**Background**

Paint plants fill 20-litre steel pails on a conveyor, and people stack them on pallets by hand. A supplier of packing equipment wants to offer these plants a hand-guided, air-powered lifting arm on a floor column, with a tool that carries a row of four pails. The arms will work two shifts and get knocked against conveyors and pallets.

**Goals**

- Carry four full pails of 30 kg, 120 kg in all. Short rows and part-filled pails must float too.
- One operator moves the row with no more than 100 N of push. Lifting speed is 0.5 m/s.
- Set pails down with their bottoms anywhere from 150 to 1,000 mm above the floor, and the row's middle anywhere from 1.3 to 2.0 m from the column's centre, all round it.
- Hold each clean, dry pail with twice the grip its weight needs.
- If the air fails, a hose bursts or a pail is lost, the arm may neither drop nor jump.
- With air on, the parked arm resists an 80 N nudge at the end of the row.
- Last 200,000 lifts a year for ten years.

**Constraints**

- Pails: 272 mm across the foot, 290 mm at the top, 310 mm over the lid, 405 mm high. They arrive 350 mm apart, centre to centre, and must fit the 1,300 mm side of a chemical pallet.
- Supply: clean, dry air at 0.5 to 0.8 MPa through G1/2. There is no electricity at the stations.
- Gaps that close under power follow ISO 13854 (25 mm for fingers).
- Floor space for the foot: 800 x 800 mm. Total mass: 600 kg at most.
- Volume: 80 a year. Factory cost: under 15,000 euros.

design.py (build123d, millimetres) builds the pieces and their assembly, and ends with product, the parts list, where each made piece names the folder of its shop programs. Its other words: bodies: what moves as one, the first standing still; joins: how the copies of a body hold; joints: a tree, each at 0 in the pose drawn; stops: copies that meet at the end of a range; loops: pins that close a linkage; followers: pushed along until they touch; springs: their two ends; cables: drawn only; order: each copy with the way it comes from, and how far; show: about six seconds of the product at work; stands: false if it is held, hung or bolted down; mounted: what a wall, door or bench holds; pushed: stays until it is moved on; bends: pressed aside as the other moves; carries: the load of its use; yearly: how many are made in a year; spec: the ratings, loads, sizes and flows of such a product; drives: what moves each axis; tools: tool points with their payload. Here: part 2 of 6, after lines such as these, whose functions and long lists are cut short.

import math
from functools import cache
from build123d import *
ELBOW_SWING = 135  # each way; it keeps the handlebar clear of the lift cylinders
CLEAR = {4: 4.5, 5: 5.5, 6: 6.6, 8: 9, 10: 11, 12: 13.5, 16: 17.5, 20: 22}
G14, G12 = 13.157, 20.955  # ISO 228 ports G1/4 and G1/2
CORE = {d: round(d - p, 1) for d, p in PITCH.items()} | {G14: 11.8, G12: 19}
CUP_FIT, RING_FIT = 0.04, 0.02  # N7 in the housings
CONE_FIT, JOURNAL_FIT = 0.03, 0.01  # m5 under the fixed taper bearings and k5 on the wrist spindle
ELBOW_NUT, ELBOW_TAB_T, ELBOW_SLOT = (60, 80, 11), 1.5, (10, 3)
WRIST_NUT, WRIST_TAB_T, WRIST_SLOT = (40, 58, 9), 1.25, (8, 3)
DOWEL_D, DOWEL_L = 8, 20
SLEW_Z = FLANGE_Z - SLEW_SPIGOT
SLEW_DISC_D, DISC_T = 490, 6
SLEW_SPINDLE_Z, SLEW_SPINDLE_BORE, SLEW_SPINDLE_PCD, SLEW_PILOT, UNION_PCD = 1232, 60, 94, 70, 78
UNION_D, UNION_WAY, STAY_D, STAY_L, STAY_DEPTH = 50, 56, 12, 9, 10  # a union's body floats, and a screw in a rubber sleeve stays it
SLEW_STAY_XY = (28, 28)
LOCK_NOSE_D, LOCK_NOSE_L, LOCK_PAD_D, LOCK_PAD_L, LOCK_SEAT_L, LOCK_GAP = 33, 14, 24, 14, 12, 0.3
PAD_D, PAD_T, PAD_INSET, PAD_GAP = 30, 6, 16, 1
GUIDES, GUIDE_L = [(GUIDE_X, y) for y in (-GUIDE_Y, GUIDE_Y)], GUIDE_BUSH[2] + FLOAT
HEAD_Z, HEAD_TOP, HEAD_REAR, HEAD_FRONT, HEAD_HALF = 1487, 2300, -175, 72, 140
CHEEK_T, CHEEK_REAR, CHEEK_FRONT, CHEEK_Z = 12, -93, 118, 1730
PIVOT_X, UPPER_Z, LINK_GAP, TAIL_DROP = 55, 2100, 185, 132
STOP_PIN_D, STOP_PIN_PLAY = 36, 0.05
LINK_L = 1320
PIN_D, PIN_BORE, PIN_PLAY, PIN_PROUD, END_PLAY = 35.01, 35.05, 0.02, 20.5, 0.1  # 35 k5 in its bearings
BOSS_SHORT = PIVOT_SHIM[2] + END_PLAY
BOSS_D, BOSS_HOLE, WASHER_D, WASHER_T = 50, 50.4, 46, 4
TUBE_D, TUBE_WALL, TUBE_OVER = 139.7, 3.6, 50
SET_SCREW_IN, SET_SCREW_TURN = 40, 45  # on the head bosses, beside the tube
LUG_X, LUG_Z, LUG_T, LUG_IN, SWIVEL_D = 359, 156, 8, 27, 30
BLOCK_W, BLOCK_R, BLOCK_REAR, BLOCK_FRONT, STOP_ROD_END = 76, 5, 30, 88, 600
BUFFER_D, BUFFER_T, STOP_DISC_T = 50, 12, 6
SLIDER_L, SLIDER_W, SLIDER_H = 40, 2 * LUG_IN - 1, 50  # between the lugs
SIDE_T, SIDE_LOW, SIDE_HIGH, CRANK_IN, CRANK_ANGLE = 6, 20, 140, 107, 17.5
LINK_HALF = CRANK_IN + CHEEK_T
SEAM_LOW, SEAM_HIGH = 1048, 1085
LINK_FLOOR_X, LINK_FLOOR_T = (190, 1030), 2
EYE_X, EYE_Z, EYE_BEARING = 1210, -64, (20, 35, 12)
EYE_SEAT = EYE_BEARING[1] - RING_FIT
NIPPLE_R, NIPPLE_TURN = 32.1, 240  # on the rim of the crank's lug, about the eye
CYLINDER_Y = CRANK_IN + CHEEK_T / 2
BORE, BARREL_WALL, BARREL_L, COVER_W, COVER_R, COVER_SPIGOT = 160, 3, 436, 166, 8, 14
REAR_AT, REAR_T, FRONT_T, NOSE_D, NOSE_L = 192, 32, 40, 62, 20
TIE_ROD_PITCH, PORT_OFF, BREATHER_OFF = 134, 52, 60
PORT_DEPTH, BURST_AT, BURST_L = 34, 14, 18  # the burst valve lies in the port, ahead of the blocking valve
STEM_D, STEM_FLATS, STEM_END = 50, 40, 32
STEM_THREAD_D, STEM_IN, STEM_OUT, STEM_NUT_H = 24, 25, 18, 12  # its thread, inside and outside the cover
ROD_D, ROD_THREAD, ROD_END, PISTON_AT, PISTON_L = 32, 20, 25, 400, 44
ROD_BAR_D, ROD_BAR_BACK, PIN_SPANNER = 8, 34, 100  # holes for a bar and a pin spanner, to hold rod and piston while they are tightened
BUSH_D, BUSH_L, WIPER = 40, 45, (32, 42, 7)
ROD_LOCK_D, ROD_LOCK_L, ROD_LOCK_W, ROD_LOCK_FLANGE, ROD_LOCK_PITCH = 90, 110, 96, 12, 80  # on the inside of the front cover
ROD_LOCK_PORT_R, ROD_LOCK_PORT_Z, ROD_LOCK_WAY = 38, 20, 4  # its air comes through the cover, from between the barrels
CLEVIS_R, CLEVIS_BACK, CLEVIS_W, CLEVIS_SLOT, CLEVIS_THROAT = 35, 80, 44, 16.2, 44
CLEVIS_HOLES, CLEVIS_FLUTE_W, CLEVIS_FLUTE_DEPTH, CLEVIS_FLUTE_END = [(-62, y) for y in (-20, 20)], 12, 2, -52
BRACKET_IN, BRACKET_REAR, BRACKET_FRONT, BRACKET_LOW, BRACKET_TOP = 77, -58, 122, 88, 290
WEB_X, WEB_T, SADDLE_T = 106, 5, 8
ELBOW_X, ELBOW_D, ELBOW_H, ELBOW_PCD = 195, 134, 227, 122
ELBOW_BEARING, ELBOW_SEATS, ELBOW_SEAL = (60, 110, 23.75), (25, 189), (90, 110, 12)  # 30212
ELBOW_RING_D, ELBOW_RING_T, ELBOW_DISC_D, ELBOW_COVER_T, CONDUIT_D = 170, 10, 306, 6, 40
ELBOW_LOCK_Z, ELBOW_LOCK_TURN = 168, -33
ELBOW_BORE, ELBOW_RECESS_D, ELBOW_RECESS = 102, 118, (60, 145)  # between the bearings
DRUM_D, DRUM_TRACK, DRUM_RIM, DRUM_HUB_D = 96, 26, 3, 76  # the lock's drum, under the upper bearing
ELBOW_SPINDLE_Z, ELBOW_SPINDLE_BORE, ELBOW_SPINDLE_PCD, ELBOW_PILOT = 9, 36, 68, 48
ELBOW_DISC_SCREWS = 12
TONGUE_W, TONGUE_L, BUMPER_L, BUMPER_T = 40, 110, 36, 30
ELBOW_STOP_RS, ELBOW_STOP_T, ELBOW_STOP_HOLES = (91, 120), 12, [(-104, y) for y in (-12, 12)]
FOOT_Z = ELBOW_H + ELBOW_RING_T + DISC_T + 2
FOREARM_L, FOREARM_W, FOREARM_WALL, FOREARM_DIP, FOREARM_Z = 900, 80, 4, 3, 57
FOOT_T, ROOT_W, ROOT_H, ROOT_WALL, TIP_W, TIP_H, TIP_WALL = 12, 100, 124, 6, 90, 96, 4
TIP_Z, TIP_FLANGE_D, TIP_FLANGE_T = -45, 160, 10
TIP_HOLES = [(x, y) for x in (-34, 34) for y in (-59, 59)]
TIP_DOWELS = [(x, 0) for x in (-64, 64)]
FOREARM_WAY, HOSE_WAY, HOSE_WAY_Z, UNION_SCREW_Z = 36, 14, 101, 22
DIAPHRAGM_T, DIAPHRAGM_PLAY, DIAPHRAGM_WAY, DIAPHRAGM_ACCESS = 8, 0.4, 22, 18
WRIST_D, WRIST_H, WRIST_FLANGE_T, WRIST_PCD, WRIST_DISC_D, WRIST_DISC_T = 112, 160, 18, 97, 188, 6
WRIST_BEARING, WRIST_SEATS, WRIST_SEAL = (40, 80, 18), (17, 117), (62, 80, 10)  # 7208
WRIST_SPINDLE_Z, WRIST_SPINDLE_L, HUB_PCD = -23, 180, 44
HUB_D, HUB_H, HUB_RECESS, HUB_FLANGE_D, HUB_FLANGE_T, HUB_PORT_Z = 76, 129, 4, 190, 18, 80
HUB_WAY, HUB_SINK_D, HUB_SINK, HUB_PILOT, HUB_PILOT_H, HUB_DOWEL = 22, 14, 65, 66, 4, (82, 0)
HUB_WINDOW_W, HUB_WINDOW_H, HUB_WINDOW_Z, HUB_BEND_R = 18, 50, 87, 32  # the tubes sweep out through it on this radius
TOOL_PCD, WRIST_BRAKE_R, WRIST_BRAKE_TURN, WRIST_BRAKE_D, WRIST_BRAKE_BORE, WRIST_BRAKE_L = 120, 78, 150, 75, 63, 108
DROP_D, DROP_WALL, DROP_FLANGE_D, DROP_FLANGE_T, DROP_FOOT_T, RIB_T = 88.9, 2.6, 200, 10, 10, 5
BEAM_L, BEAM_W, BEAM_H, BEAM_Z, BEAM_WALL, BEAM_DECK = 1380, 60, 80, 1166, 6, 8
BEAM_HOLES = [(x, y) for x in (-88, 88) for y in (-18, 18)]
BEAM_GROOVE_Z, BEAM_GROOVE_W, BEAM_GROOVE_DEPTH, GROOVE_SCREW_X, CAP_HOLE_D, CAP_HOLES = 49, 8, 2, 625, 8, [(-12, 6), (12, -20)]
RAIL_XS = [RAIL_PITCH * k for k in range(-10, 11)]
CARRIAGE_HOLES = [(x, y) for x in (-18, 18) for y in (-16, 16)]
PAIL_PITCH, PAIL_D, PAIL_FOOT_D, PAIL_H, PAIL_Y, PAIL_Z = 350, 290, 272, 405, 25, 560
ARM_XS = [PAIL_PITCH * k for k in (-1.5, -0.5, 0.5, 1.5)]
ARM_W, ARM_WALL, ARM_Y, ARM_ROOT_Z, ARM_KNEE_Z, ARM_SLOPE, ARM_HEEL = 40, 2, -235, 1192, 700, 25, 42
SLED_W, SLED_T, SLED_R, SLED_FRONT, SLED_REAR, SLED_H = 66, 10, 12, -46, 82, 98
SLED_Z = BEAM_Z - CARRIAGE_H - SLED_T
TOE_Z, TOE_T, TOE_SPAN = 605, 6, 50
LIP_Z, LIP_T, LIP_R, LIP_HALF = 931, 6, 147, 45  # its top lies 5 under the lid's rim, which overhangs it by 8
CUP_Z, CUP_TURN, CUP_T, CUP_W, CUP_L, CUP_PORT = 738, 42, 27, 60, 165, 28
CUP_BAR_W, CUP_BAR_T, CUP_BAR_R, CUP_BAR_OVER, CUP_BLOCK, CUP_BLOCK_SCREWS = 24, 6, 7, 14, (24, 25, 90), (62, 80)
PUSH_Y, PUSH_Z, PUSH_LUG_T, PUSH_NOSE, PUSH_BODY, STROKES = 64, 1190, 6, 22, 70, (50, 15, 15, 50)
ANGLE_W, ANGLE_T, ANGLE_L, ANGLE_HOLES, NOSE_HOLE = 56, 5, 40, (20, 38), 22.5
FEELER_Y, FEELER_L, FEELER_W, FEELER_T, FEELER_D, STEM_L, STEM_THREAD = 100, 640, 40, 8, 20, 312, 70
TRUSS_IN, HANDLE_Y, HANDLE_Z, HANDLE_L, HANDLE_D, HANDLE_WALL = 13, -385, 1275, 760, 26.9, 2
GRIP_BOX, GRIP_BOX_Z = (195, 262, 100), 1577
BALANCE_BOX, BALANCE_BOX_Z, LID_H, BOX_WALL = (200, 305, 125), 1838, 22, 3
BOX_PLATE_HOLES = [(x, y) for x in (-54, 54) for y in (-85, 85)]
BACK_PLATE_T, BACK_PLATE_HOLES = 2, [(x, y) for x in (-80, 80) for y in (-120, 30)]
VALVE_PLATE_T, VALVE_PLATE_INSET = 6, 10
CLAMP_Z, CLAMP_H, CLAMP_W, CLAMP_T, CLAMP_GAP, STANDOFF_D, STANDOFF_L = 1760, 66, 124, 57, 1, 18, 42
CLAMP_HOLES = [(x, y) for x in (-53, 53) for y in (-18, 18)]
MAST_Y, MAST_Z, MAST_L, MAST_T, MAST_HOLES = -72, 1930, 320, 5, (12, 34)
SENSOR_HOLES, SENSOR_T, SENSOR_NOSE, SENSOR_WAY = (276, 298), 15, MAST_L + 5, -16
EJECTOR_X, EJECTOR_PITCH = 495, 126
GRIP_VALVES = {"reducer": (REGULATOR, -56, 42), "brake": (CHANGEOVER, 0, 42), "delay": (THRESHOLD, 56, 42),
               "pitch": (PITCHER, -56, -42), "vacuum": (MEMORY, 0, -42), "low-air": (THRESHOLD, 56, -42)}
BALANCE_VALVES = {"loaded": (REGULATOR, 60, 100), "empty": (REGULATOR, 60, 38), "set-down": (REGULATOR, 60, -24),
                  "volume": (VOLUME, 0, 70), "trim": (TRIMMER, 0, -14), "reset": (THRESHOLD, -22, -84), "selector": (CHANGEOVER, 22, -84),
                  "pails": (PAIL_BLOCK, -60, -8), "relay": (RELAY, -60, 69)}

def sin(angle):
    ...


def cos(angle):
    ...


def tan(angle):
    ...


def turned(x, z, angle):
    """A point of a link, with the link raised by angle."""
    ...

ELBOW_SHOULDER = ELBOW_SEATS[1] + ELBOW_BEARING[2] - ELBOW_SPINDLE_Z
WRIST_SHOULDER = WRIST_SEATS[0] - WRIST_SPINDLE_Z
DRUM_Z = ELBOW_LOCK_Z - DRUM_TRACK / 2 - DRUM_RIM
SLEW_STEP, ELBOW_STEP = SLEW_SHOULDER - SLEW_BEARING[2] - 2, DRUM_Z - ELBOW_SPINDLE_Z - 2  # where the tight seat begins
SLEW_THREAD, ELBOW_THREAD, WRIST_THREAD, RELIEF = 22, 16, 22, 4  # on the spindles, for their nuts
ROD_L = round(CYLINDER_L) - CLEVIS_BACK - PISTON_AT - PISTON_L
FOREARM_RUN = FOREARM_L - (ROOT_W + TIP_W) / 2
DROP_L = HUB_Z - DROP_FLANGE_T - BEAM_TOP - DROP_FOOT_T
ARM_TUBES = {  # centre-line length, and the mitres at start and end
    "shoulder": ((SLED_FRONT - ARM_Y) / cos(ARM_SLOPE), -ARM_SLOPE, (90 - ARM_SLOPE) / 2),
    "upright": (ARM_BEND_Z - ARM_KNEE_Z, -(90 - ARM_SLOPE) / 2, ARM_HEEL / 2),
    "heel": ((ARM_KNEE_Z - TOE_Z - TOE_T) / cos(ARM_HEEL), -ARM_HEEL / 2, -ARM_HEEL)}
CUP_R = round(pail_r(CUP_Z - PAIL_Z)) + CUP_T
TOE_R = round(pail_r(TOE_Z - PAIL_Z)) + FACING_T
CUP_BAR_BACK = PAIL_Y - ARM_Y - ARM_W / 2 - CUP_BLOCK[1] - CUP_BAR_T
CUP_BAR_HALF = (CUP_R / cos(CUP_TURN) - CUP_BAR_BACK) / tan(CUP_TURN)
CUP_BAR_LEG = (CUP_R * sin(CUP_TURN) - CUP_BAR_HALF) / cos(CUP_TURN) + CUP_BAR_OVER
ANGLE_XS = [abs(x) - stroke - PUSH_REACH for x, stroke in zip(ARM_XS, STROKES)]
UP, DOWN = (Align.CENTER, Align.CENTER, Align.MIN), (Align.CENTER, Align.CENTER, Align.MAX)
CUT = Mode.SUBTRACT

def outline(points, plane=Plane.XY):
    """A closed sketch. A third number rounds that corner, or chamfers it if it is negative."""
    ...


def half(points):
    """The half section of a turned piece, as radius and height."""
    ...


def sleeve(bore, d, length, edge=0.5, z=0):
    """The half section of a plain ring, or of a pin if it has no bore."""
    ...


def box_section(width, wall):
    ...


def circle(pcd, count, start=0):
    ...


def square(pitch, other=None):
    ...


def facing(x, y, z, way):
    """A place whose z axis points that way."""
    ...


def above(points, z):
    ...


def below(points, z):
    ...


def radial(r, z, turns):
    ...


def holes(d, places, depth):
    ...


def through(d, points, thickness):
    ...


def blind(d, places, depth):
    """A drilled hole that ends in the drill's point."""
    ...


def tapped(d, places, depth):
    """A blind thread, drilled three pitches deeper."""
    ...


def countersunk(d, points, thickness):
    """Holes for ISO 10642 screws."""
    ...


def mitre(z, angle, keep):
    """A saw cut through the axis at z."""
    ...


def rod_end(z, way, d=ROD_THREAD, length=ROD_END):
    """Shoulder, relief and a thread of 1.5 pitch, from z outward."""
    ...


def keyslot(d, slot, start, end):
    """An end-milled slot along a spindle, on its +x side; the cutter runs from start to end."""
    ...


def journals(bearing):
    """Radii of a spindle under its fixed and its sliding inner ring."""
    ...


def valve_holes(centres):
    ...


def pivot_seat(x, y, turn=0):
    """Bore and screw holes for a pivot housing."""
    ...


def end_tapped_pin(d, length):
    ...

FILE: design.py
def boss(inside, screw_in=None, turn=90):
    """A cross tube whose stepped ends lie, each through a pack of shims, against the inner rings of its two bearings."""
    length = 2 * (inside - BOSS_SHORT)
    with BuildPart() as tube:
        revolve(half([(PIN_BORE / 2, 0, -0.5), (22, 0), (22, 2), (BOSS_D / 2, 2), (BOSS_D / 2, length - 2), (22, length - 2), (22, length), (PIN_BORE / 2, length, -0.5)]), Axis.Z)
        holes(8, radial(BOSS_D / 2, length - (screw_in or length / 2), [turn]), 12)
    return tube.part


def make_head_boss():
    return boss(HEAD_HALF, SET_SCREW_IN, SET_SCREW_TURN)


def make_upper_elbow_boss():
    return boss(BRACKET_IN)


def make_lower_elbow_boss():
    return boss(CRANK_IN)


# ================================================================ links and travel stop
def make_upper_tube():
    with BuildPart() as tube:
        with BuildSketch(Plane.YZ.offset(-TUBE_OVER)):
            Circle(TUBE_D / 2)
            Circle(TUBE_D / 2 - TUBE_WALL, mode=CUT)
        extrude(amount=LINK_L + 2 * TUBE_OVER)
        holes(BOSS_HOLE, [facing(x, -TUBE_D / 2, 0, (0, -1, 0)) for x in (0, LINK_L)], TUBE_D)
        holes(12, above([(LINK_L, 0)], TUBE_D / 2), 10)  # for the key of the pin's set screw
    return tube.part


def make_stop_lug():
    """Its origin is the swivel's axis."""
    foot = math.sqrt((TUBE_D / 2) ** 2 - LUG_IN ** 2) - LUG_Z
    with BuildPart() as lug:
        extrude(outline([(-29, foot), (79, foot), (24, 31, 22), (-29, 31, 22)]), LUG_T)
        through(SWIVEL_D, [(0, 0)], LUG_T)
    return lug.part


SWIVEL_L, SWIVEL_PLAY, SWIVEL_HOLE = 2 * (LUG_IN + LUG_T) + 0.6, 0.3, 16.5


def make_stop_swivel():
    with BuildPart() as swivel:
        add(end_tapped_pin(SWIVEL_D - SWIVEL_PLAY, SWIVEL_L))
        holes(SWIVEL_HOLE, radial(SWIVEL_D / 2, SWIVEL_L / 2, [0]), SWIVEL_D)
    return swivel.part


def make_stop_slider():
    """Sits on the swivel, and meets the buffers with its flat ends; the rod runs along x."""
    with BuildPart() as slider:
        Box(SLIDER_L, SLIDER_W, SLIDER_H)
        holes(SWIVEL_D, [facing(0, -SLIDER_W / 2, 0, (0, -1, 0))], SLIDER_W)
        holes(CLEAR[16], radial(SLIDER_L / 2, 0, [0]), SLIDER_L)
        holes(8, above([(0, 0)], SLIDER_H / 2), SLIDER_H / 2)
    return slider.part


def make_stop_block():
    with BuildPart() as block:
        with BuildSketch(Plane.YZ.offset(-BLOCK_REAR)):
            RectangleRounded(BLOCK_W, BLOCK_W, BLOCK_R)
        extrude(amount=BLOCK_REAR + BLOCK_FRONT)
        holes(STOP_PIN_D, [facing(0, -BLOCK_W / 2, 0, (0, -1, 0))], BLOCK_W)
        tapped(16, radial(BLOCK_FRONT, 0, [0]), 34)
    return block.part


SPACER_D, SPACER_WALL, SPACER_L = 42, 2.5, HEAD_HALF - BLOCK_W / 2 - 0.5


def make_stop_spacer():
    with BuildPart() as spacer:
        revolve(sleeve(SPACER_D - 2 * SPACER_WALL, SPACER_D, SPACER_L, 0), Axis.Z)
    return spacer.part


def make_stop_disc():
    with BuildPart() as disc:  # tapped M16, and locked by the nut behind it
        revolve(sleeve(16, BUFFER_D, STOP_DISC_T), Axis.Z)
    return disc.part


def make_link_side():
    with BuildPart() as side:
        extrude(outline([(SEAM_LOW, SIDE_LOW), (SEAM_HIGH, SIDE_HIGH), (170, SIDE_HIGH, 30), (-57, 10, 36), (-3, -60, 36), (118, SIDE_LOW, 100)]), SIDE_T)
        through(BOSS_HOLE, [(0, 0)], SIDE_T)
    return side.part


NIPPLE, = [Pos(EYE_X - LINK_L, EYE_Z) * place for place in radial(NIPPLE_R, CHEEK_T / 2, [NIPPLE_TURN])]


def make_link_crank():
    """Its origin is the elbow's lower pivot. The lug under it takes the rod's spherical bearing, and a way leads grease to that bearing's groove."""
    low, eye, depth = SEAM_LOW - LINK_L, EYE_X - LINK_L, (SIDE_HIGH - SIDE_LOW) / 2
    edge = lambda x: (x, SIDE_LOW - (x - low) * tan(CRANK_ANGLE))
    with BuildPart() as crank:
        extrude(outline([(low, SIDE_LOW), (*edge(eye - 31), 4), (eye - 31, EYE_Z - 31, 28), (eye + 25, EYE_Z - 31, 26), (*edge(eye + 52), 6),
                         (*turned(depth, -depth, -CRANK_ANGLE), -32), (*turned(depth, depth, -CRANK_ANGLE), -32), (SEAM_HIGH - LINK_L, SIDE_HIGH)]), CHEEK_T)
        pivot_seat(0, 0, -CRANK_ANGLE)
        through(EYE_SEAT, [(eye, EYE_Z)], CHEEK_T)
        holes(CORE[6], [NIPPLE], NIPPLE_R)
        holes(6, [NIPPLE], 8)
    return crank.part


def make_link_floor():
    with BuildPart() as floor:
        Box(LINK_FLOOR_X[1] - LINK_FLOOR_X[0], 2 * (LINK_HALF - SIDE_T), LINK_FLOOR_T, align=(Align.MIN, Align.CENTER, Align.MIN))
    return floor.part


# ================================================================ lift cylinder
def make_barrel():
    """A lead-in at each end lets the seals enter unharmed."""
    inner, outer = BORE / 2, BORE / 2 + BARREL_WALL
    with BuildPart() as barrel:
        revolve(half([(inner + 1, 0), (outer, 0), (outer, BARREL_L), (inner + 1, BARREL_L), (inner, BARREL_L - 3), (inner, 3)]), Axis.Z)
    return barrel.part


def cover_spigot(z, way):
    """Enters the barrel, with the groove for a 3 mm O-ring."""
    r, root = BORE / 2 - 0.1, BORE / 2 - 2.4
    return half([(0, z), (r, z), (r, z + 5 * way), (root, z + 5 * way), (root, z + 9 * way), (r, z + 9 * way), (r, z + COVER_SPIGOT * way, -1), (0, z + COVER_SPIGOT * way)])


def make_rear_cover():
    with BuildPart() as cover:
        with BuildSketch():
            RectangleRounded(COVER_W, COVER_W, COVER_R)
        extrude(amount=REAR_T)
        revolve(cover_spigot(REAR_T, 1), Axis.Z)
        tapped(STEM_THREAD_D, below([(0, 0)], 0), STEM_IN + 4)
        through(CLEAR[10], square(TIE_ROD_PITCH), REAR_T)
        for port, x, depth in ((G12, PORT_OFF, PORT_DEPTH), (G14, -PORT_OFF, 15)):
            through(CORE[port], [(x, 0)], REAR_T + COVER_SPIGOT)
            holes(port, below([(x, 0)], 0), depth)
    return cover.part


ROD_LOCK_PORT, = radial(COVER_W / 2, ROD_LOCK_PORT_Z, [90])


def make_front_cover():
    """The rod lock bears on its spigot, and gets its air through two drillings that meet."""
    top = FRONT_T + NOSE_L
    wiper, bush = top - WIPER[2], top - WIPER[2] - BUSH_L
    with BuildPart() as cover:
        with BuildSketch():
            RectangleRounded(COVER_W, COVER_W, COVER_R)
        extrude(amount=FRONT_T)
        revolve(cover_spigot(0, -1), Axis.Z)
        revolve(half([(0, FRONT_T), (NOSE_D / 2, FRONT_T), (NOSE_D / 2, top, -1), (0, top)]), Axis.Z)
        revolve(half([(0, -COVER_SPIGOT), (17, -COVER_SPIGOT), (17, bush), (BUSH_D / 2, bush), (BUSH_D / 2, wiper), (WIPER[1] / 2, wiper),
                      (WIPER[1] / 2, top - 0.5), (WIPER[1] / 2 + 0.5, top), (0, top)]), Axis.Z, mode=CUT)
        tapped(10, below(square(TIE_ROD_PITCH), 0), 21)
        holes(CORE[G14], above([(BREATHER_OFF, 0)], FRONT_T), FRONT_T + COVER_SPIGOT)
        holes(G14, above([(BREATHER_OFF, 0)], FRONT_T), 12)
        tapped(6, below(square(ROD_LOCK_PITCH), -COVER_SPIGOT), 16)
        blind(CORE[G14], [ROD_LOCK_PORT], COVER_W / 2 - ROD_LOCK_PORT_R + ROD_LOCK_WAY)
        holes(G14, [ROD_LOCK_PORT], 12)
        holes(ROD_LOCK_WAY, below([(0, ROD_LOCK_PORT_R)], -COVER_SPIGOT), COVER_SPIGOT + ROD_LOCK_PORT_Z)
    return cover.part


SEAL_GROOVE, SEAL_ROOT, WEAR_GROOVE = (5, 16), 145, (22, 37.2)


def make_piston():
    r = BORE / 2 - 0.3
    groove = lambda z, root: [(r, z[0]), (root, z[0]), (root, z[1]), (r, z[1])]
    with BuildPart() as piston:
        revolve(half([(0, 0), (r, 0, -1), *groove(SEAL_GROOVE, SEAL_ROOT / 2), *groove(WEAR_GROOVE, BORE / 2 - 1.5), (r, PISTON_L, -1), (0, PISTON_L)]), Axis.Z)
        tapped(ROD_THREAD, above([(0, 0)], PISTON_L), ROD_END + 4)
        blind(8, above(circle(PIN_SPANNER, 2), PISTON_L), 10)
    return piston.part


def make_piston_rod():
    with BuildPart() as rod:
        revolve(half([*rod_end(0, -1), (ROD_D / 2, 0, -0.8), (ROD_D / 2, ROD_L, -0.8), *rod_end(ROD_L, 1)]), Axis.Z)
        with Locations((0, 0, ROD_L - ROD_BAR_BACK)):
            Cylinder(ROD_BAR_D / 2, ROD_D + 2, rotation=(0, 90, 0), mode=CUT)
    return rod.part


def make_rod_bush():
    with BuildPart() as bush:
        revolve(sleeve(ROD_D + 0.15, BUSH_D + 0.08, BUSH_L), Axis.Z)
    return bush.part


def make_tail_stem():
    """It is screwed in until its eye lies square to the cover, and a nut locks it there."""
    shoulder = REAR_AT - STEM_OUT
    with BuildPart() as stem:
        revolve(half([(0, -STEM_END), (STEM_D / 2, -STEM_END, -4), (STEM_D / 2, shoulder, -1), *rod_end(shoulder, 1, STEM_THREAD_D, STEM_OUT + STEM_IN)]), Axis.Z)
        with Locations(*[(0, way * (STEM_FLATS + 10) / 2, 0) for way in (-1, 1)]):
            Box(STEM_D, 10, 2 * STEM_END, mode=CUT)
        holes(PIN_BORE, radial(STEM_D / 2, 0, [90]), STEM_D)
    return stem.part


SLEEVE_D, SLEEVE_BORE, TAIL_SLEEVE_L = 44, 36, 2 * CYLINDER_Y - STEM_FLATS


def make_tail_sleeve():
    with BuildPart() as tube:
        revolve(sleeve(SLEEVE_BORE, SLEEVE_D, TAIL_SLEEVE_L), Axis.Z)
    return tube.part


def clevis_outline():
    with BuildSketch() as sketch:
        add(outline([(0, -CLEVIS_R), (0, CLEVIS_R), (-CLEVIS_BACK, CLEVIS_R, 12), (-CLEVIS_BACK, -CLEVIS_R, 12)]))
        Circle(CLEVIS_R)
    return sketch.sketch


def clevis_slot():
    z, mouth = CLEVIS_SLOT / 2, CLEVIS_R + 10
    return outline([(mouth, -z), (mouth, z), (-CLEVIS_THROAT, z, 6.5), (-CLEVIS_THROAT, -z, 6.5)], Plane.XZ)


def make_clevis():
    with BuildPart() as clevis:
        extrude(clevis_outline(), CLEVIS_W / 2, both=True)
        extrude(clevis_slot(), CLEVIS_R, both=True, mode=CUT)
        holes(EYE_BEARING[0], above([(0, 0)], CLEVIS_W / 2), CLEVIS_W)
        tapped(ROD_THREAD, radial(CLEVIS_BACK, 0, [180]), ROD_END + 4)
        holes(5.5, above(CLEVIS_HOLES, CLEVIS_W / 2), CLEVIS_W)
        with BuildSketch(*[Plane.XY.offset(way * CLEVIS_W / 2) for way in (-1, 1)]), Locations((-CLEVIS_BACK, 0)):
            SlotCenterToCenter(2 * (CLEVIS_BACK + CLEVIS_FLUTE_END), CLEVIS_FLUTE_W)
        extrude(amount=CLEVIS_FLUTE_DEPTH, both=True, mode=CUT)
    return clevis.part


def make_clevis_pin():
    return end_tapped_pin(EYE_BEARING[0] - PIN_PLAY, CLEVIS_W)


# ================================================================ elbow
def make_elbow_cheek():
    with BuildPart() as cheek:
        extrude(outline([(BRACKET_REAR, BRACKET_TOP, 3), (BRACKET_REAR, -50, 48), (52, -50, 48), (52, BRACKET_LOW - 4, 6),
                         (BRACKET_FRONT, BRACKET_LOW - 4, 3), (BRACKET_FRONT, BRACKET_TOP, 3)]), CHEEK_T)
        pivot_seat(0, LINK_GAP)
        through(BOSS_HOLE, [(0, 0)], CHEEK_T)
    return cheek.part


def make_elbow_web():
    with BuildPart() as web:
        Box(2 * BRACKET_IN, BRACKET_TOP - BRACKET_LOW, WEB_T, align=(Align.CENTER, Align.MIN, Align.MIN))
    return web.part


def make_elbow_saddle():
    """Its origin is the elbow's axis."""
    side = [(WEB_X + WEB_T - ELBOW_X, BRACKET_IN), (BRACKET_FRONT - ELBOW_X, BRACKET_IN), (-34, 68)]
    with BuildPart() as saddle:
        extrude(outline(side + [(x, -y) for x, y in side[::-1]]), SADDLE_T)
        through(ELBOW_D + 0.3, [(0, 0)], SADDLE_T)
    return saddle.part


ELBOW_DISC_HOLES = circle(ELBOW_PCD, ELBOW_DISC_SCREWS, 15)


def make_elbow_housing():
    seat, width = ELBOW_BEARING[1] - CUP_FIT, ELBOW_BEARING[2]
    low, high = ELBOW_SEATS[0] + width, ELBOW_SEATS[1]
    with BuildPart() as housing:
        revolve(half([(seat / 2, 0, -1), (ELBOW_D / 2, 0, -0.5), (ELBOW_D / 2, ELBOW_H, -0.5), (seat / 2, ELBOW_H, -1), (seat / 2, high), (ELBOW_BORE / 2, high), (ELBOW_BORE / 2, low), (seat / 2, low)]), Axis.Z)
        revolve(sleeve(0, ELBOW_RECESS_D, ELBOW_RECESS[1] - ELBOW_RECESS[0], 0, ELBOW_RECESS[0]), Axis.Z, mode=CUT)
        tapped(6, above(ELBOW_DISC_HOLES, ELBOW_H) + below(circle(ELBOW_PCD, 4, 45), 0), 12)
        holes(LOCK_NOSE_D, radial(ELBOW_D / 2, ELBOW_LOCK_Z, [ELBOW_LOCK_TURN]), 22)
    return housing.part


def make_elbow_ring():
    """A lobe at its back carries the stop, so that the disc is not bent."""
    x, y = ELBOW_STOP_HOLES[1]
    with BuildPart() as ring:
        Cylinder(ELBOW_RING_D / 2, ELBOW_RING_T, align=UP)
        extrude(outline([(-60, 50), (x - 11, y + 14, 8), (x - 11, -y - 14, 8), (-60, -50)]), ELBOW_RING_T)
        through(ELBOW_SEAL[0] + 6, [(0, 0)], ELBOW_RING_T)
        through(CLEAR[6], ELBOW_DISC_HOLES, ELBOW_RING_T)
        through(CLEAR[10], ELBOW_STOP_HOLES, ELBOW_RING_T)
    return ring.part


def make_elbow_disc():
    with BuildPart() as disc:
        Cylinder(ELBOW_DISC_D / 2, DISC_T, align=UP)
        through(ELBOW_SEAL[0] + 6, [(0, 0)], DISC_T)
        countersunk(6, ELBOW_DISC_HOLES, DISC_T)
        through(CLEAR[10], ELBOW_STOP_HOLES, DISC_T)
    return disc.part


def make_elbow_stop():
    """Lies on the disc, inside the pads' track; a bumper meets each of its two flanks squarely."""
    flank = TONGUE_W / 2 + BUMPER_T
    with BuildPart() as stop:
        with BuildSketch():
            Circle(ELBOW_STOP_RS[1])
            Circle(ELBOW_STOP_RS[0], mode=CUT)
            for side in (-1, 1):
                with Locations(Rot(0, 0, side * ELBOW_SWING) * Pos(0, side * (flank - ELBOW_DISC_D / 2))):
                    Rectangle(ELBOW_DISC_D, ELBOW_DISC_D, mode=CUT)
        extrude(amount=ELBOW_STOP_T)
        fillet(stop.edges().filter_by(Axis.Z), 1.5)
        through(10, ELBOW_STOP_HOLES, ELBOW_STOP_T)
    return stop.part


def make_lock_drum():
    """Pressed on the elbow spindle against the upper cone. Its rims run close in the housing, and keep grease off the track and dust from the bearings."""
    bore, rim, track, top = ELBOW_BEARING[0] / 2, ELBOW_BORE / 2 - 0.5, DRUM_RIM + DRUM_TRACK, ELBOW_SEATS[1] - DRUM_Z
    with BuildPart() as drum:
        revolve(half([(bore, 0, -0.5), (rim, 0, -0.5), (rim, DRUM_RIM), (DRUM_D / 2, DRUM_RIM), (DRUM_D / 2, track), (rim, track), (rim, track + DRUM_RIM, -0.5),
                      (DRUM_HUB_D / 2, track + DRUM_RIM), (DRUM_HUB_D / 2, top, -0.5), (bore, top, -1)]), Axis.Z)
    return drum.part


def make_elbow_cover():
    with BuildPart() as cover:
        Cylinder(ELBOW_D / 2 + 2, ELBOW_COVER_T, align=UP)
        through(CONDUIT_D + 0.5, [(0, 0)], ELBOW_COVER_T)
        through(CLEAR[6], circle(ELBOW_PCD, 4, 45), ELBOW_COVER_T)
    return cover.part


def make_elbow_spindle():
    (journal, slide), collar, top = journals(ELBOW_BEARING), ELBOW_SEAL[0] / 2, FOOT_Z - ELBOW_SPINDLE_Z
    with BuildPart() as spindle:  # M60 x 2 on its lower end
        revolve(half([(ELBOW_SPINDLE_BORE / 2, 0), (slide, 0, -1.5), (slide, ELBOW_THREAD), (slide - 1.5, ELBOW_THREAD), (slide - 1.5, ELBOW_THREAD + RELIEF),
                      (slide, ELBOW_THREAD + RELIEF), (slide, ELBOW_STEP - 1), (journal, ELBOW_STEP),
                      (journal, ELBOW_SHOULDER), (37, ELBOW_SHOULDER), (37, ELBOW_SHOULDER + 2), (collar, ELBOW_SHOULDER + 2, -1), (collar, top, -0.5),
                      (ELBOW_PILOT / 2 - 0.2, top), (ELBOW_PILOT / 2 - 0.2, top + 5, -1), (ELBOW_SPINDLE_BORE / 2, top + 5)]), Axis.Z)
        tapped(10, above(circle(ELBOW_SPINDLE_PCD, 6, 30), top), 16)
        keyslot(ELBOW_BEARING[0], ELBOW_SLOT, 0, ELBOW_THREAD + 2)
    return spindle.part


# ================================================================ forearm and wrist
ELBOW_PAD_R = ELBOW_DISC_D / 2 - PAD_INSET
FOOT_HOLES = [(-ELBOW_PAD_R - x, y) for x, y in GUIDES]


def make_forearm_foot():
    """Its tongue carries a bumper on each flank, and its tail the guides of the caliper."""
    side = [(TONGUE_L, TONGUE_W / 2, 2), (60, TONGUE_W / 2, 4), (60, 60, 10), (-60, 60, 10), (-82, 36, 8)]
    with BuildPart() as foot:
        extrude(outline(side + [(x, -y, r) for x, y, r in side[::-1]]), FOOT_T)
        through(ELBOW_PILOT, [(0, 0)], FOOT_T)
        through(CLEAR[10], circle(ELBOW_SPINDLE_PCD, 6, 30), FOOT_T)
        through(10, FOOT_HOLES, FOOT_T)
    return foot.part


ROOT_WAY_Z = FOREARM_Z - FOOT_T
TIP_WAY_Z = FOREARM_Z - FOREARM_RUN * tan(FOREARM_DIP) - TIP_Z - TIP_FLANGE_T


def make_root_post():
    with BuildPart() as post:
        extrude(box_section(ROOT_W, ROOT_WALL), ROOT_H)
        holes(FOREARM_WAY, radial(ROOT_W / 2, ROOT_WAY_Z, [0]), ROOT_WALL)
        holes(HOSE_WAY, radial(ROOT_W / 2, HOSE_WAY_Z, [180]), ROOT_WALL)
    return post.part


def make_root_diaphragm():
    """Welded into the post in line with the tube's top wall, whose pull it leads into the post's sides. The foot's screws and the brake's hose pass it."""
    width = ROOT_W - 2 * ROOT_WALL - DIAPHRAGM_PLAY
    with BuildPart() as diaphragm:
        with BuildSketch():
            RectangleRounded(width, width, ROOT_WALL)
            with GridLocations(0, width, 1, 2):
                SlotCenterToCenter(width - ELBOW_SPINDLE_PCD, DIAPHRAGM_ACCESS, rotation=90, mode=CUT)
        extrude(amount=DIAPHRAGM_T)
        through(DIAPHRAGM_ACCESS, circle(ELBOW_SPINDLE_PCD, 2, 30) + circle(ELBOW_SPINDLE_PCD, 2, -30), DIAPHRAGM_T)
        through(DIAPHRAGM_WAY, [(0, 0)], DIAPHRAGM_T)
    return diaphragm.part


def make_tip_post():
    with BuildPart() as post:
        extrude(box_section(TIP_W, TIP_WALL), TIP_H)
        holes(FOREARM_WAY, radial(TIP_W / 2, TIP_WAY_Z, [180]), TIP_WALL)
        holes(STAY_D, radial(TIP_W / 2, UNION_SCREW_Z, [0]), TIP_WALL)
    return post.part


def mitred_tube(width, wall, length, start, end):
    with BuildPart() as tube:
        extrude(box_section(width, wall), length + width, both=True)
        mitre(0, start, Keep.TOP)
        mitre(length, end, Keep.BOTTOM)
    return tube.part


def make_forearm_tube():
    return mitred_tube(FOREARM_W, FOREARM_WALL, FOREARM_RUN / cos(FOREARM_DIP), FOREARM_DIP, FOREARM_DIP)


def make_tip_flange():
    with BuildPart() as plate:
        Cylinder(TIP_FLANGE_D / 2, TIP_FLANGE_T, align=UP)
        with BuildSketch():
            RectangleRounded(TIP_W - 2 * TIP_WALL, TIP_W - 2 * TIP_WALL, 22)
        extrude(amount=TIP_FLANGE_T, mode=CUT)
        through(CLEAR[10], TIP_HOLES, TIP_FLANGE_T)
        through(DOWEL_D + 0.1, TIP_DOWELS, TIP_FLANGE_T)
    return plate.part


def make_wrist_housing():
    seat, width = WRIST_BEARING[1] - RING_FIT, WRIST_BEARING[2]
    low, high, neck = WRIST_SEATS[0] + width, WRIST_SEATS[1], WRIST_H - WRIST_FLANGE_T
    with BuildPart() as housing:
        revolve(half([(seat / 2, 0, -1), (WRIST_D / 2, 0, -1), (WRIST_D / 2, neck), (TIP_FLANGE_D / 2, neck, -1), (TIP_FLANGE_D / 2, WRIST_H, -1),
                      (seat / 2, WRIST_H, -1), (seat / 2, high), (36, high), (36, low), (seat / 2, low)]), Axis.Z)
        holes(CLEAR[10], above(TIP_HOLES, WRIST_H), WRIST_FLANGE_T)
        holes(DOWEL_D, above(TIP_DOWELS, WRIST_H), WRIST_FLANGE_T)
        tapped(5, below(circle(WRIST_PCD, 4), 0), 14)
    return housing.part


def make_wrist_spindle():
    journal, collar, top = (WRIST_BEARING[0] + JOURNAL_FIT) / 2, WRIST_SEAL[0] / 2, WRIST_SPINDLE_L
    neck = top - WRIST_THREAD
    with BuildPart() as spindle:  # M40 x 1.5 outside and M24 x 1.5 inside its upper end
        revolve(half([(CORE[24] / 2, 0), (collar, 0, -1), (collar, WRIST_SHOULDER - 2, -1), (25, WRIST_SHOULDER - 2), (25, WRIST_SHOULDER), (journal, WRIST_SHOULDER),
                      (journal, neck - RELIEF), (journal - 1.2, neck - RELIEF), (journal - 1.2, neck), (journal, neck), (journal, top, -1.2),
                      (12, top), (12, top - 16), (CORE[24] / 2, top - 16)]), Axis.Z)
        tapped(8, below(circle(HUB_PCD, 4, 45), 0), 18)
        keyslot(WRIST_BEARING[0], WRIST_SLOT, top, neck - 2)
    return spindle.part


def make_wrist_disc():
    with BuildPart() as disc:
        Cylinder(WRIST_DISC_D / 2, WRIST_DISC_T, align=UP)
        through(WRIST_SEAL[0] + 4, [(0, 0)], WRIST_DISC_T)
        countersunk(5, circle(WRIST_PCD, 4), WRIST_DISC_T)
    return disc.part


def hub_window():
    with BuildSketch(Plane.XZ.offset(HUB_D / 2)) as window, Locations((0, HUB_WINDOW_Z)):
        SlotOverall(HUB_WINDOW_H, HUB_WINDOW_W, rotation=90)
    return window.sketch


def make_tool_hub():
    """Tool flange, six M10 on a 120 mm circle, with a pilot and a dowel. The five tubes from the wrist union are led out of its window as it is offered up."""
    floor, recess, pilot = HUB_H - HUB_RECESS, WRIST_SEAL[0] / 2 + 0.03, HUB_PILOT / 2 - 0.2
    with BuildPart() as hub:
        revolve(half([(0, -HUB_PILOT_H), (pilot, -HUB_PILOT_H, -1), (pilot, 0), (HUB_FLANGE_D / 2, 0, -1), (HUB_FLANGE_D / 2, HUB_FLANGE_T, -1), (HUB_D / 2, HUB_FLANGE_T),
                      (HUB_D / 2, HUB_H, -1), (recess, HUB_H, -0.5), (recess, floor), (0, floor)]), Axis.Z)
        blind(HUB_WAY, above([(0, 0)], floor), floor - HUB_PORT_Z + 14)
        through(CLEAR[8], circle(HUB_PCD, 4, 45), floor)
        holes(HUB_SINK_D, below(circle(HUB_PCD, 4, 45), -HUB_PILOT_H), HUB_PILOT_H + HUB_SINK)
        through(10, circle(TOOL_PCD, 6) + circle(2 * WRIST_BRAKE_R, 1, WRIST_BRAKE_TURN), HUB_FLANGE_T)
        through(DOWEL_D, [HUB_DOWEL], HUB_FLANGE_T)
        extrude(hub_window(), -HUB_D / 2, mode=CUT)
    return hub.part


# ================================================================ drop member and handlebar
def make_drop_flange():
    with BuildPart() as plate:
        Cylinder(DROP_FLANGE_D / 2, DROP_FLANGE_T, align=UP)
        through(HUB_PILOT, [(0, 0)], DROP_FLANGE_T)
        through(DOWEL_D + 0.4, [HUB_DOWEL], DROP_FLANGE_T)
        through(CLEAR[10], circle(TOOL_PCD, 6), DROP_FLANGE_T)
    return plate.part


def make_drop_tube():
    with BuildPart() as tube:
        revolve(sleeve(DROP_D - 2 * DROP_WALL, DROP_D, DROP_L, 0), Axis.Z)
    return tube.part


def make_drop_rib():
    with BuildPart() as rib:
        extrude(outline([(0, 0, -6), (52, 0), (52, -22, 8), (8, -72), (0, -72)]), RIB_T)
    return rib.part


def make_drop_gusset():
    with BuildPart() as gusset:
        extrude(outline([(0, 0, -6), (64, 0), (64, 60, 10), (8, 165), (0, 165)]), RIB_T)
    return gusset.part

def make_drop_foot():
    with BuildPart() as foot:
        extrude(outline([(-115, -32, 5), (-40, -55, 20), (40, -55, 20), (115, -32, 5), (115, 32, 5), (22, FEELER_Y + 22, 15), (-22, FEELER_Y + 22, 15), (-115, 32, 5)]), DROP_FOOT_T)
        through(CLEAR[8], BEAM_HOLES, DROP_FOOT_T)
        through(CLEAR[FEELER_D], [(0, FEELER_Y)], DROP_FOOT_T)
        through(20, [(0, 0)], DROP_FOOT_T)  # vent
    return foot.part


def make_truss_plate():
    """Its origin is the handlebar's axis; x points to the drop tube."""
    root = -HANDLE_Y - math.sqrt((DROP_D / 2) ** 2 - TRUSS_IN ** 2)
    top, bottom = lambda x: 28 + 0.39 * x, lambda x: -16 + 0.11 * x
    with BuildPart() as truss:
        extrude(outline([(root, bottom(root)), (root, top(root)), (-26, top(-26), 18), (-26, -24, 18)]), RIB_T)
        for a, b in ((62, 135), (158, 240), (263, 322)):
            extrude(outline([(a, bottom(a) + 18, 4), (b, bottom(b) + 18, 4), (b, top(b) - 22, 4), (a, top(a) - 22, 4)]), RIB_T, mode=CUT)
        through(HANDLE_D + 0.3, [(0, 0)], RIB_T)
    return truss.part


def make_handlebar():
    with BuildPart() as bar:
        revolve(sleeve(HANDLE_D - 2 * HANDLE_WALL, HANDLE_D, HANDLE_L, 0), Axis.Z)
    return bar.part


def make_box_plate():
    with BuildPart() as plate:
        with BuildSketch():
            RectangleRounded(130, 195, 8)
        extrude(amount=RIB_T)
        through(5, BOX_PLATE_HOLES, RIB_T)
    return plate.part


def lid_holes(size):
    return square(size[0] - 20, size[1] - 20)


BALANCE_MOUNTS = [(x, y + CLAMP_Z - BALANCE_BOX_Z) for x, y in CLAMP_HOLES]
MAST_MOUNTS = [(MAST_Y, MAST_Z + y - BALANCE_BOX_Z) for y in MAST_HOLES]


def valve_plate(size, valves, mounts):
    """Lies on the floor of a box, under the screws that hold the box, and is tapped M4 for its valves."""
    with BuildPart() as plate:
        with BuildSketch():
            Rectangle(size[0] - 2 * VALVE_PLATE_INSET, size[1] - 2 * VALVE_PLATE_INSET)
            with Locations(*lid_holes(size)):
                RectangleRounded(24, 24, 6, mode=CUT)
        extrude(amount=VALVE_PLATE_T)
        for d, points in [(4, valve_holes([(x, y) for _, x, y in valves.values()])), *mounts]:
            through(d, points, VALVE_PLATE_T)
    return plate.part


def make_grip_valve_plate():
    return valve_plate(GRIP_BOX, GRIP_VALVES, [(CLEAR[5], BOX_PLATE_HOLES)])


def make_balance_valve_plate():
    return valve_plate(BALANCE_BOX, BALANCE_VALVES, [(CLEAR[8], BALANCE_MOUNTS), (CLEAR[5], MAST_MOUNTS), (5, BACK_PLATE_HOLES)])


def make_back_plate():
    """Covers the back of the balance box, and is the template for drilling its floor."""
    with BuildPart() as plate:
        with BuildSketch():
            RectangleRounded(BALANCE_BOX[0] - 2 * BOX_WALL, BALANCE_BOX[1] - 2 * BOX_WALL, 6)
        extrude(amount=BACK_PLATE_T)
        through(CLEAR[8], BALANCE_MOUNTS, BACK_PLATE_T)
        through(CLEAR[5], MAST_MOUNTS + BACK_PLATE_HOLES, BACK_PLATE_T)
    return plate.part


def clamp_half():
    """Half of a split collar; its origin is the drop tube's axis, which lies along y."""
    with BuildPart() as clamp:
        with Locations((0, 0, CLAMP_GAP)):
            Box(CLAMP_W, CLAMP_H, CLAMP_T, align=UP)
        Cylinder(DROP_D / 2, CLAMP_H, rotation=(90, 0, 0), mode=CUT)
    return clamp.part


def make_clamp_cap():
    with BuildPart() as cap:
        add(clamp_half())
        through(CLEAR[8], CLAMP_HOLES, CLAMP_GAP + CLAMP_T)
    return cap.part


def make_clamp_saddle():
    with BuildPart() as saddle:
        add(clamp_half())
        through(CORE[8], CLAMP_HOLES, CLAMP_GAP + CLAMP_T)
        holes(8, above(CLAMP_HOLES, CLAMP_GAP + CLAMP_T) + below(CLAMP_HOLES, CLAMP_GAP), 20)
    return saddle.part


def make_standoff():
    with BuildPart() as standoff:
        revolve(sleeve(CLEAR[8], STANDOFF_D, STANDOFF_L), Axis.Z)
    return standoff.part


def make_mast():
    with BuildPart() as mast:
        extrude(outline([(-14, 0, 3), (14, 0, 3), (14, MAST_L, 3), (-14, MAST_L, 3)]), MAST_T)
        through(5, [(0, y) for y in MAST_HOLES + SENSOR_HOLES], MAST_T)
    return mast.part


# ================================================================ beam and arms
BEAM_GROOVE = [(BEAM_W / 2 - deep * BEAM_GROOVE_DEPTH, BEAM_GROOVE_Z + up * BEAM_GROOVE_W / 2) for deep, up in ((0, -1), (1, -1), (1, 1), (0, 1))]
BEAM_SIDE = [(BEAM_W / 2, 0), *BEAM_GROOVE, (BEAM_W / 2, BEAM_H)]
BEAM_OUTLINE = BEAM_SIDE + [(-y, z) for y, z in BEAM_SIDE[::-1]]
BEAM_HOLLOW = [(way * (BEAM_W / 2 - BEAM_WALL), z) for way, z in ((1, BEAM_DECK), (1, BEAM_H - BEAM_DECK), (-1, BEAM_H - BEAM_DECK), (-1, BEAM_DECK))]
EJECTOR_HOLES = [(side * EJECTOR_X + way * EJECTOR_PITCH / 2, 0) for side in (-1, 1) for way in (-1, 1)]
ANGLE_SCREW_XS = [math.copysign(x - hole, arm) for x, arm in zip(ANGLE_XS, ARM_XS) for hole in ANGLE_HOLES]
GROOVE_SCREWS = [facing(side * GROOVE_SCREW_X, BEAM_GROOVE_DEPTH - BEAM_W / 2, BEAM_GROOVE_Z, (0, -1, 0)) for side in (-1, 1)]


def make_beam():
    with BuildPart() as beam:
        extrude(outline(BEAM_OUTLINE, Plane.YZ), BEAM_L / 2, both=True)
        extrude(outline(BEAM_HOLLOW, Plane.YZ), BEAM_L / 2, both=True, mode=CUT)
        holes(8, above(BEAM_HOLES, BEAM_H), BEAM_DECK)
        holes(5, above(EJECTOR_HOLES, BEAM_H) + below([(x, 0) for x in RAIL_XS], 0), BEAM_DECK)
        holes(6, [facing(x, BEAM_W / 2, PUSH_Z - BEAM_Z, (0, 1, 0)) for x in ANGLE_SCREW_XS], BEAM_WALL)
        holes(4, GROOVE_SCREWS, BEAM_WALL - BEAM_GROOVE_DEPTH)
    return beam.part


def make_arm_sled():
    inner = SLED_FRONT + SLED_T
    with BuildPart() as sled:
        extrude(outline([(SLED_REAR, 0), (SLED_REAR, SLED_T), (inner, SLED_T, SLED_R), (inner, SLED_H), (SLED_FRONT, SLED_H), (SLED_FRONT, 0, SLED_R + SLED_T)], Plane.YZ), SLED_W / 2, both=True)
        fillet(sled.edges().filter_by(Axis.Y).group_by(Axis.Z)[-1], 16)
        through(CLEAR[5], CARRIAGE_HOLES, SLED_T)
    return sled.part


def make_arm_lug():
    foot = SLED_Z + SLED_T - PUSH_Z
    with BuildPart() as lug:
        extrude(outline([(-17, foot), (17, foot), (17, 17, 12), (-17, 17, 12)]), PUSH_LUG_T)
        through(CLEAR[10], [(0, 0)], PUSH_LUG_T)
    return lug.part


def make_arm_shoulder():
    return mitred_tube(ARM_W, ARM_WALL, *ARM_TUBES["shoulder"])


def make_arm_upright():
    return mitred_tube(ARM_W, ARM_WALL, *ARM_TUBES["upright"])


def make_arm_heel():
    return mitred_tube(ARM_W, ARM_WALL, *ARM_TUBES["heel"])


def make_toe():
    """A crescent that takes the pail's tipping moment through its rubber facing; its origin is the pail's axis."""
    r = TOE_R
    tips = [((r + out) * sin(TOE_SPAN), -(r + out) * cos(TOE_SPAN)) for out in (-20, 18)]
    side = [tips[0], (*tips[1], 5), (34, -r - 72, 12)]
    with BuildPart() as toe:
        extrude(outline(side + [(-x, *rest) for x, *rest in side[::-1]]), TOE_T)
        through(2 * r, [(0, 0)], TOE_T)
    return toe.part


def make_arm_lip():
    """Catches a slipping pail under its lid's rim; its origin is the pail's axis."""
    side = [(LIP_HALF, -LIP_R + 17), (LIP_HALF, -LIP_R - 18, 10), (ARM_W / 2 - 2 * ARM_WALL, ARM_Y + ARM_W / 2 - PAIL_Y)]
    with BuildPart() as lip:
        extrude(outline(side + [(-x, *rest) for x, *rest in side[::-1]]), LIP_T)
        through(2 * LIP_R, [(0, 0)], LIP_T)
    return lip.part


def make_lip_rib():
    """Spreads the lip's load over the upright's thin wall."""
    with BuildPart() as rib:
        extrude(outline([(0, 0, -5), (60, 0), (60, -6), (6, -60), (0, -60)]), RIB_T)
    return rib.part


BLOCK_SCREWS = [facing(-CUP_BLOCK[0] / 2, 0, z, (-1, 0, 0)) for z in CUP_BLOCK_SCREWS]


def make_cup_block():
    with BuildPart() as block:
        Box(*CUP_BLOCK, align=UP)
        tapped(5, BLOCK_SCREWS, 12)
    return block.part


def cup_places(r):
    """Where the two cups stand round the pail's axis; z points at the pail."""
    return [Rot(0, 0, way * CUP_TURN) * Pos(0, -r, 0) * Rot(-90, 0, 0) for way in (-1, 1)]


def make_cup_bar():
    """A flat bar bent round the pail; its origin is the pail's axis."""
    t, leg = CUP_BAR_T, CUP_BAR_LEG
    x, y = CUP_BAR_HALF + leg * cos(CUP_TURN), leg * sin(CUP_TURN) - CUP_BAR_BACK
    side = [(CUP_BAR_HALF, -CUP_BAR_BACK, CUP_BAR_R), (x, y), (x + t * sin(CUP_TURN), y - t * cos(CUP_TURN)),
            (CUP_BAR_HALF + t * tan(CUP_TURN / 2), -CUP_BAR_BACK - t, CUP_BAR_R + t)]
    with BuildPart() as bar:
        extrude(outline(side + [(-x, *rest) for x, *rest in side[::-1]]), CUP_BAR_W / 2, both=True)
        holes(CLEAR[8], cup_places(CUP_R), t)
    return bar.part


def make_cylinder_angle():
    """Its origin is the outer corner: x runs along the beam, y away from it. The cylinder slides into an open slot."""
    w, t = ANGLE_W, ANGLE_T
    with BuildPart() as angle:
        extrude(outline([(0, 0, 2 * t), (w, 0), (w, t), (t, t, t), (t, w), (0, w)]), ANGLE_L / 2, both=True)
        with BuildSketch(Plane.YZ), Locations((PUSH_Y - BEAM_W / 2 + w / 2, 0)):
            SlotCenterToCenter(w, NOSE_HOLE)
        extrude(amount=t, mode=CUT)
        holes(CLEAR[6], [facing(x, 0, 0, (0, -1, 0)) for x in ANGLE_HOLES], t)
    return angle.part


def make_feeler_bar():
    with BuildPart() as bar:
        with BuildSketch():
            RectangleRounded(FEELER_L, FEELER_W, 8)
        extrude(amount=FEELER_T)
    return bar.part


def make_feeler_stem():
    with BuildPart() as stem:  # M20 on its upper end
        Cylinder(FEELER_D / 2, STEM_L, align=UP)
    return stem.part


def make_feeler_rib():
    with BuildPart() as rib:
        extrude(outline([(0, 0, -5), (72, 0), (72, 5), (5, 66), (0, 66)]), RIB_T)
    return rib.part


# ================================================================ standard fasteners
KEY = {4: 3, 5: 4, 6: 5, 8: 6, 10: 8, 12: 10}
WELD_NUTS = {5: (9, 4.2), 8: (14, 6.5)}
FLATS = {8: 13, 10: 16, 12: 18, 16: 24, 20: 30, 22: 32, 24: 36}


def socket(flats, z, depth):
    with BuildSketch(Plane.XY.offset(z)) as key:
        RegularPolygon(flats / 2, 6, major_radius=False)
    extrude(key.sketch, -depth, mode=CUT)


def hexagon(flats, height, z=0):
    with BuildPart() as head:
        with BuildSketch(Plane.XY.offset(z)):
            RegularPolygon(flats / 2, 6, major_radius=False)
        extrude(amount=height)
        revolve(sleeve(0, flats * 1.16, height, flats * 0.06, z), Axis.Z, mode=Mode.INTERSECT)
    return head.part


@cache
def cap_screw(d, length):
    head = {4: 7, 5: 8.5, 6: 10, 8: 13, 10: 16, 12: 18}[d] / 2
    with BuildPart() as screw:
        revolve(half([(0, -length), (d / 2, -length, -0.5), (d / 2, 0), (head, 0), (head, d, -d / 10), (0, d)]), Axis.Z)
        socket(KEY[d], d, 0.55 * d)
    return screw.part


@cache
def button_screw(d, length):
    head, high = {5: 9.5, 6: 10.5, 8: 14, 10: 17.5}[d] / 2, 0.55 * d
    with BuildPart() as screw:
        revolve(half([(0, -length), (d / 2, -length, -0.5), (d / 2, 0), (head, 0), (head, 0.15 * high), (0.75 * head, 0.7 * high), (0.4 * head, high), (0, high)]), Axis.Z)
        socket(KEY[d] - 1, high, 0.6 * high)
    return screw.part


@cache
def sunk_screw(d, length):
    with BuildPart() as screw:
        revolve(half([(0, -length), (d / 2, -length, -0.5), (d / 2, -0.62 * d), (1.12 * d, 0), (0, 0)]), Axis.Z)
        socket(KEY[d] - 1, 0, 0.44 * d)
    return screw.part


@cache
def set_screw(d, length):
    with BuildPart() as screw:
        revolve(half([(0, -length), (d / 2, -length, -0.6), (d / 2, 0), (0, 0)]), Axis.Z)
        socket(d / 2, 0, d / 2)
    return screw.part


@cache
def bolt(d, length):
    with BuildPart() as screw:
        add(hexagon(FLATS[d], {8: 5.3, 10: 6.4, 12: 7.5, 16: 10, 20: 12.5}[d]))
        revolve(half([(0, -length), (d / 2, -length, -0.6), (d / 2, 0), (0, 0)]), Axis.Z)
    return screw.part


@cache
def nut(d, height):
    with BuildPart() as body:
        add(hexagon(FLATS[d], height))
        through(d, [(0, 0)], height)
    return body.part


@cache
def weld_nut(d):
    """DIN 928."""
    flats, height = WELD_NUTS[d]
    with BuildPart() as body:
        Box(flats, flats, height, align=UP)
        through(d, [(0, 0)], height)
    return body.part


@cache
def ring(bore, d, height, edge=0, z=0):
    """Washers, seals, threaded rod and the like."""
    with BuildPart() as body:
        revolve(sleeve(bore, d, height, edge, z), Axis.Z)
    return body.part


@cache
def o_ring(bore, cord):
    with BuildPart() as body:
        Torus((bore + cord) / 2, cord / 2)
    return body.part


@cache
def shaft_nut(bore, d, height):
    with BuildPart() as body:
        revolve(sleeve(bore, d, height, 1), Axis.Z)
        with PolarLocations(d / 2, 4):
            Box(d / 16, d / 11, height, align=UP, mode=CUT)
    return body.part


def tab_washer(nut, t, slot):
    """MB washer under a shaft nut that stands on z = t: its inner tab lies in the spindle's keyslot, and one outer tab is bent into the nut."""
    bore, d, _ = nut
    r, (width, depth) = d / 2, slot
    with BuildPart() as washer:
        revolve(half([(bore / 2 + 0.05, 0), (r, 0), (r + 5, 2), (r + 5, 2 + t), (r + 0.2, t), (bore / 2 + 0.05, t)]), Axis.Z)
        with PolarLocations(r + 4, 11):
            Box(7, d / 8, 3 * t + 2, align=UP, mode=CUT)
        with Locations((bore / 2 - depth + 0.5, 0)):
            Box(depth + 1, width - 2, t, align=(Align.MIN, Align.CENTER, Align.MIN))
        with Locations((r - d / 32 + 0.2, 0)):
            Box(t, d / 11 - 0.6, t + 5, align=(Align.MIN, Align.CENTER, Align.MIN))
    return washer.part


# ================================================================ bought units
@cache
def race(size, outer, taper=0.0):
    """One ring of a bearing that stands on z = 0; a tapered one takes its thrust on the inner ring's upper face."""
    bore, d, width = size
    low, high = [(bore + d) / 4 + (d - bore) * (1.2 * taper + way * taper / 2) + 0.03 * (1 if outer else -1) for way in (-1, 1)]
    edge = d / 2 if outer else bore / 2
    with BuildPart() as body:
        revolve(half([(edge, 0, -0.5), (low, 0), (high, width), (edge, width, -0.5)]), Axis.Z)
    return body.part


@cache
def ball_race(outer):
    """Spherical plain bearing GE 20, about its centre."""
    bore, d, width = EYE_BEARING
    with BuildPart() as body:
        if outer:
            Cylinder(d / 2, width)
            Sphere(14.53, mode=CUT)
        else:
            Cylinder(d / 2, 16)
            Sphere(14.5, mode=Mode.INTERSECT)
            Cylinder(bore / 2, 16, mode=CUT)
    return body.part


STRETCH = 0.97  # rubber sleeves are this much of what they grip
UNION_DROP = SLEW_SPINDLE_Z - SLEW_Z


def make_slew_union_rotor():
    with BuildPart() as rotor:
        revolve(half([(6, 0), (47, 0), (47, -6), (11, -6), (11, -12), (13, -12), (13, -24), (11, -24), (11, -50), (6, -50)]), Axis.Z)
        with Locations(*below(circle(UNION_PCD, 4), -6)):
            Cone(3, 1.12 * 6, 0.62 * 6, align=DOWN, mode=CUT)
        holes(CLEAR[6], above(circle(UNION_PCD, 4), 0), 6)
    return rotor.part


SLEW_STAY, = below([SLEW_STAY_XY], 1 - UNION_DROP)
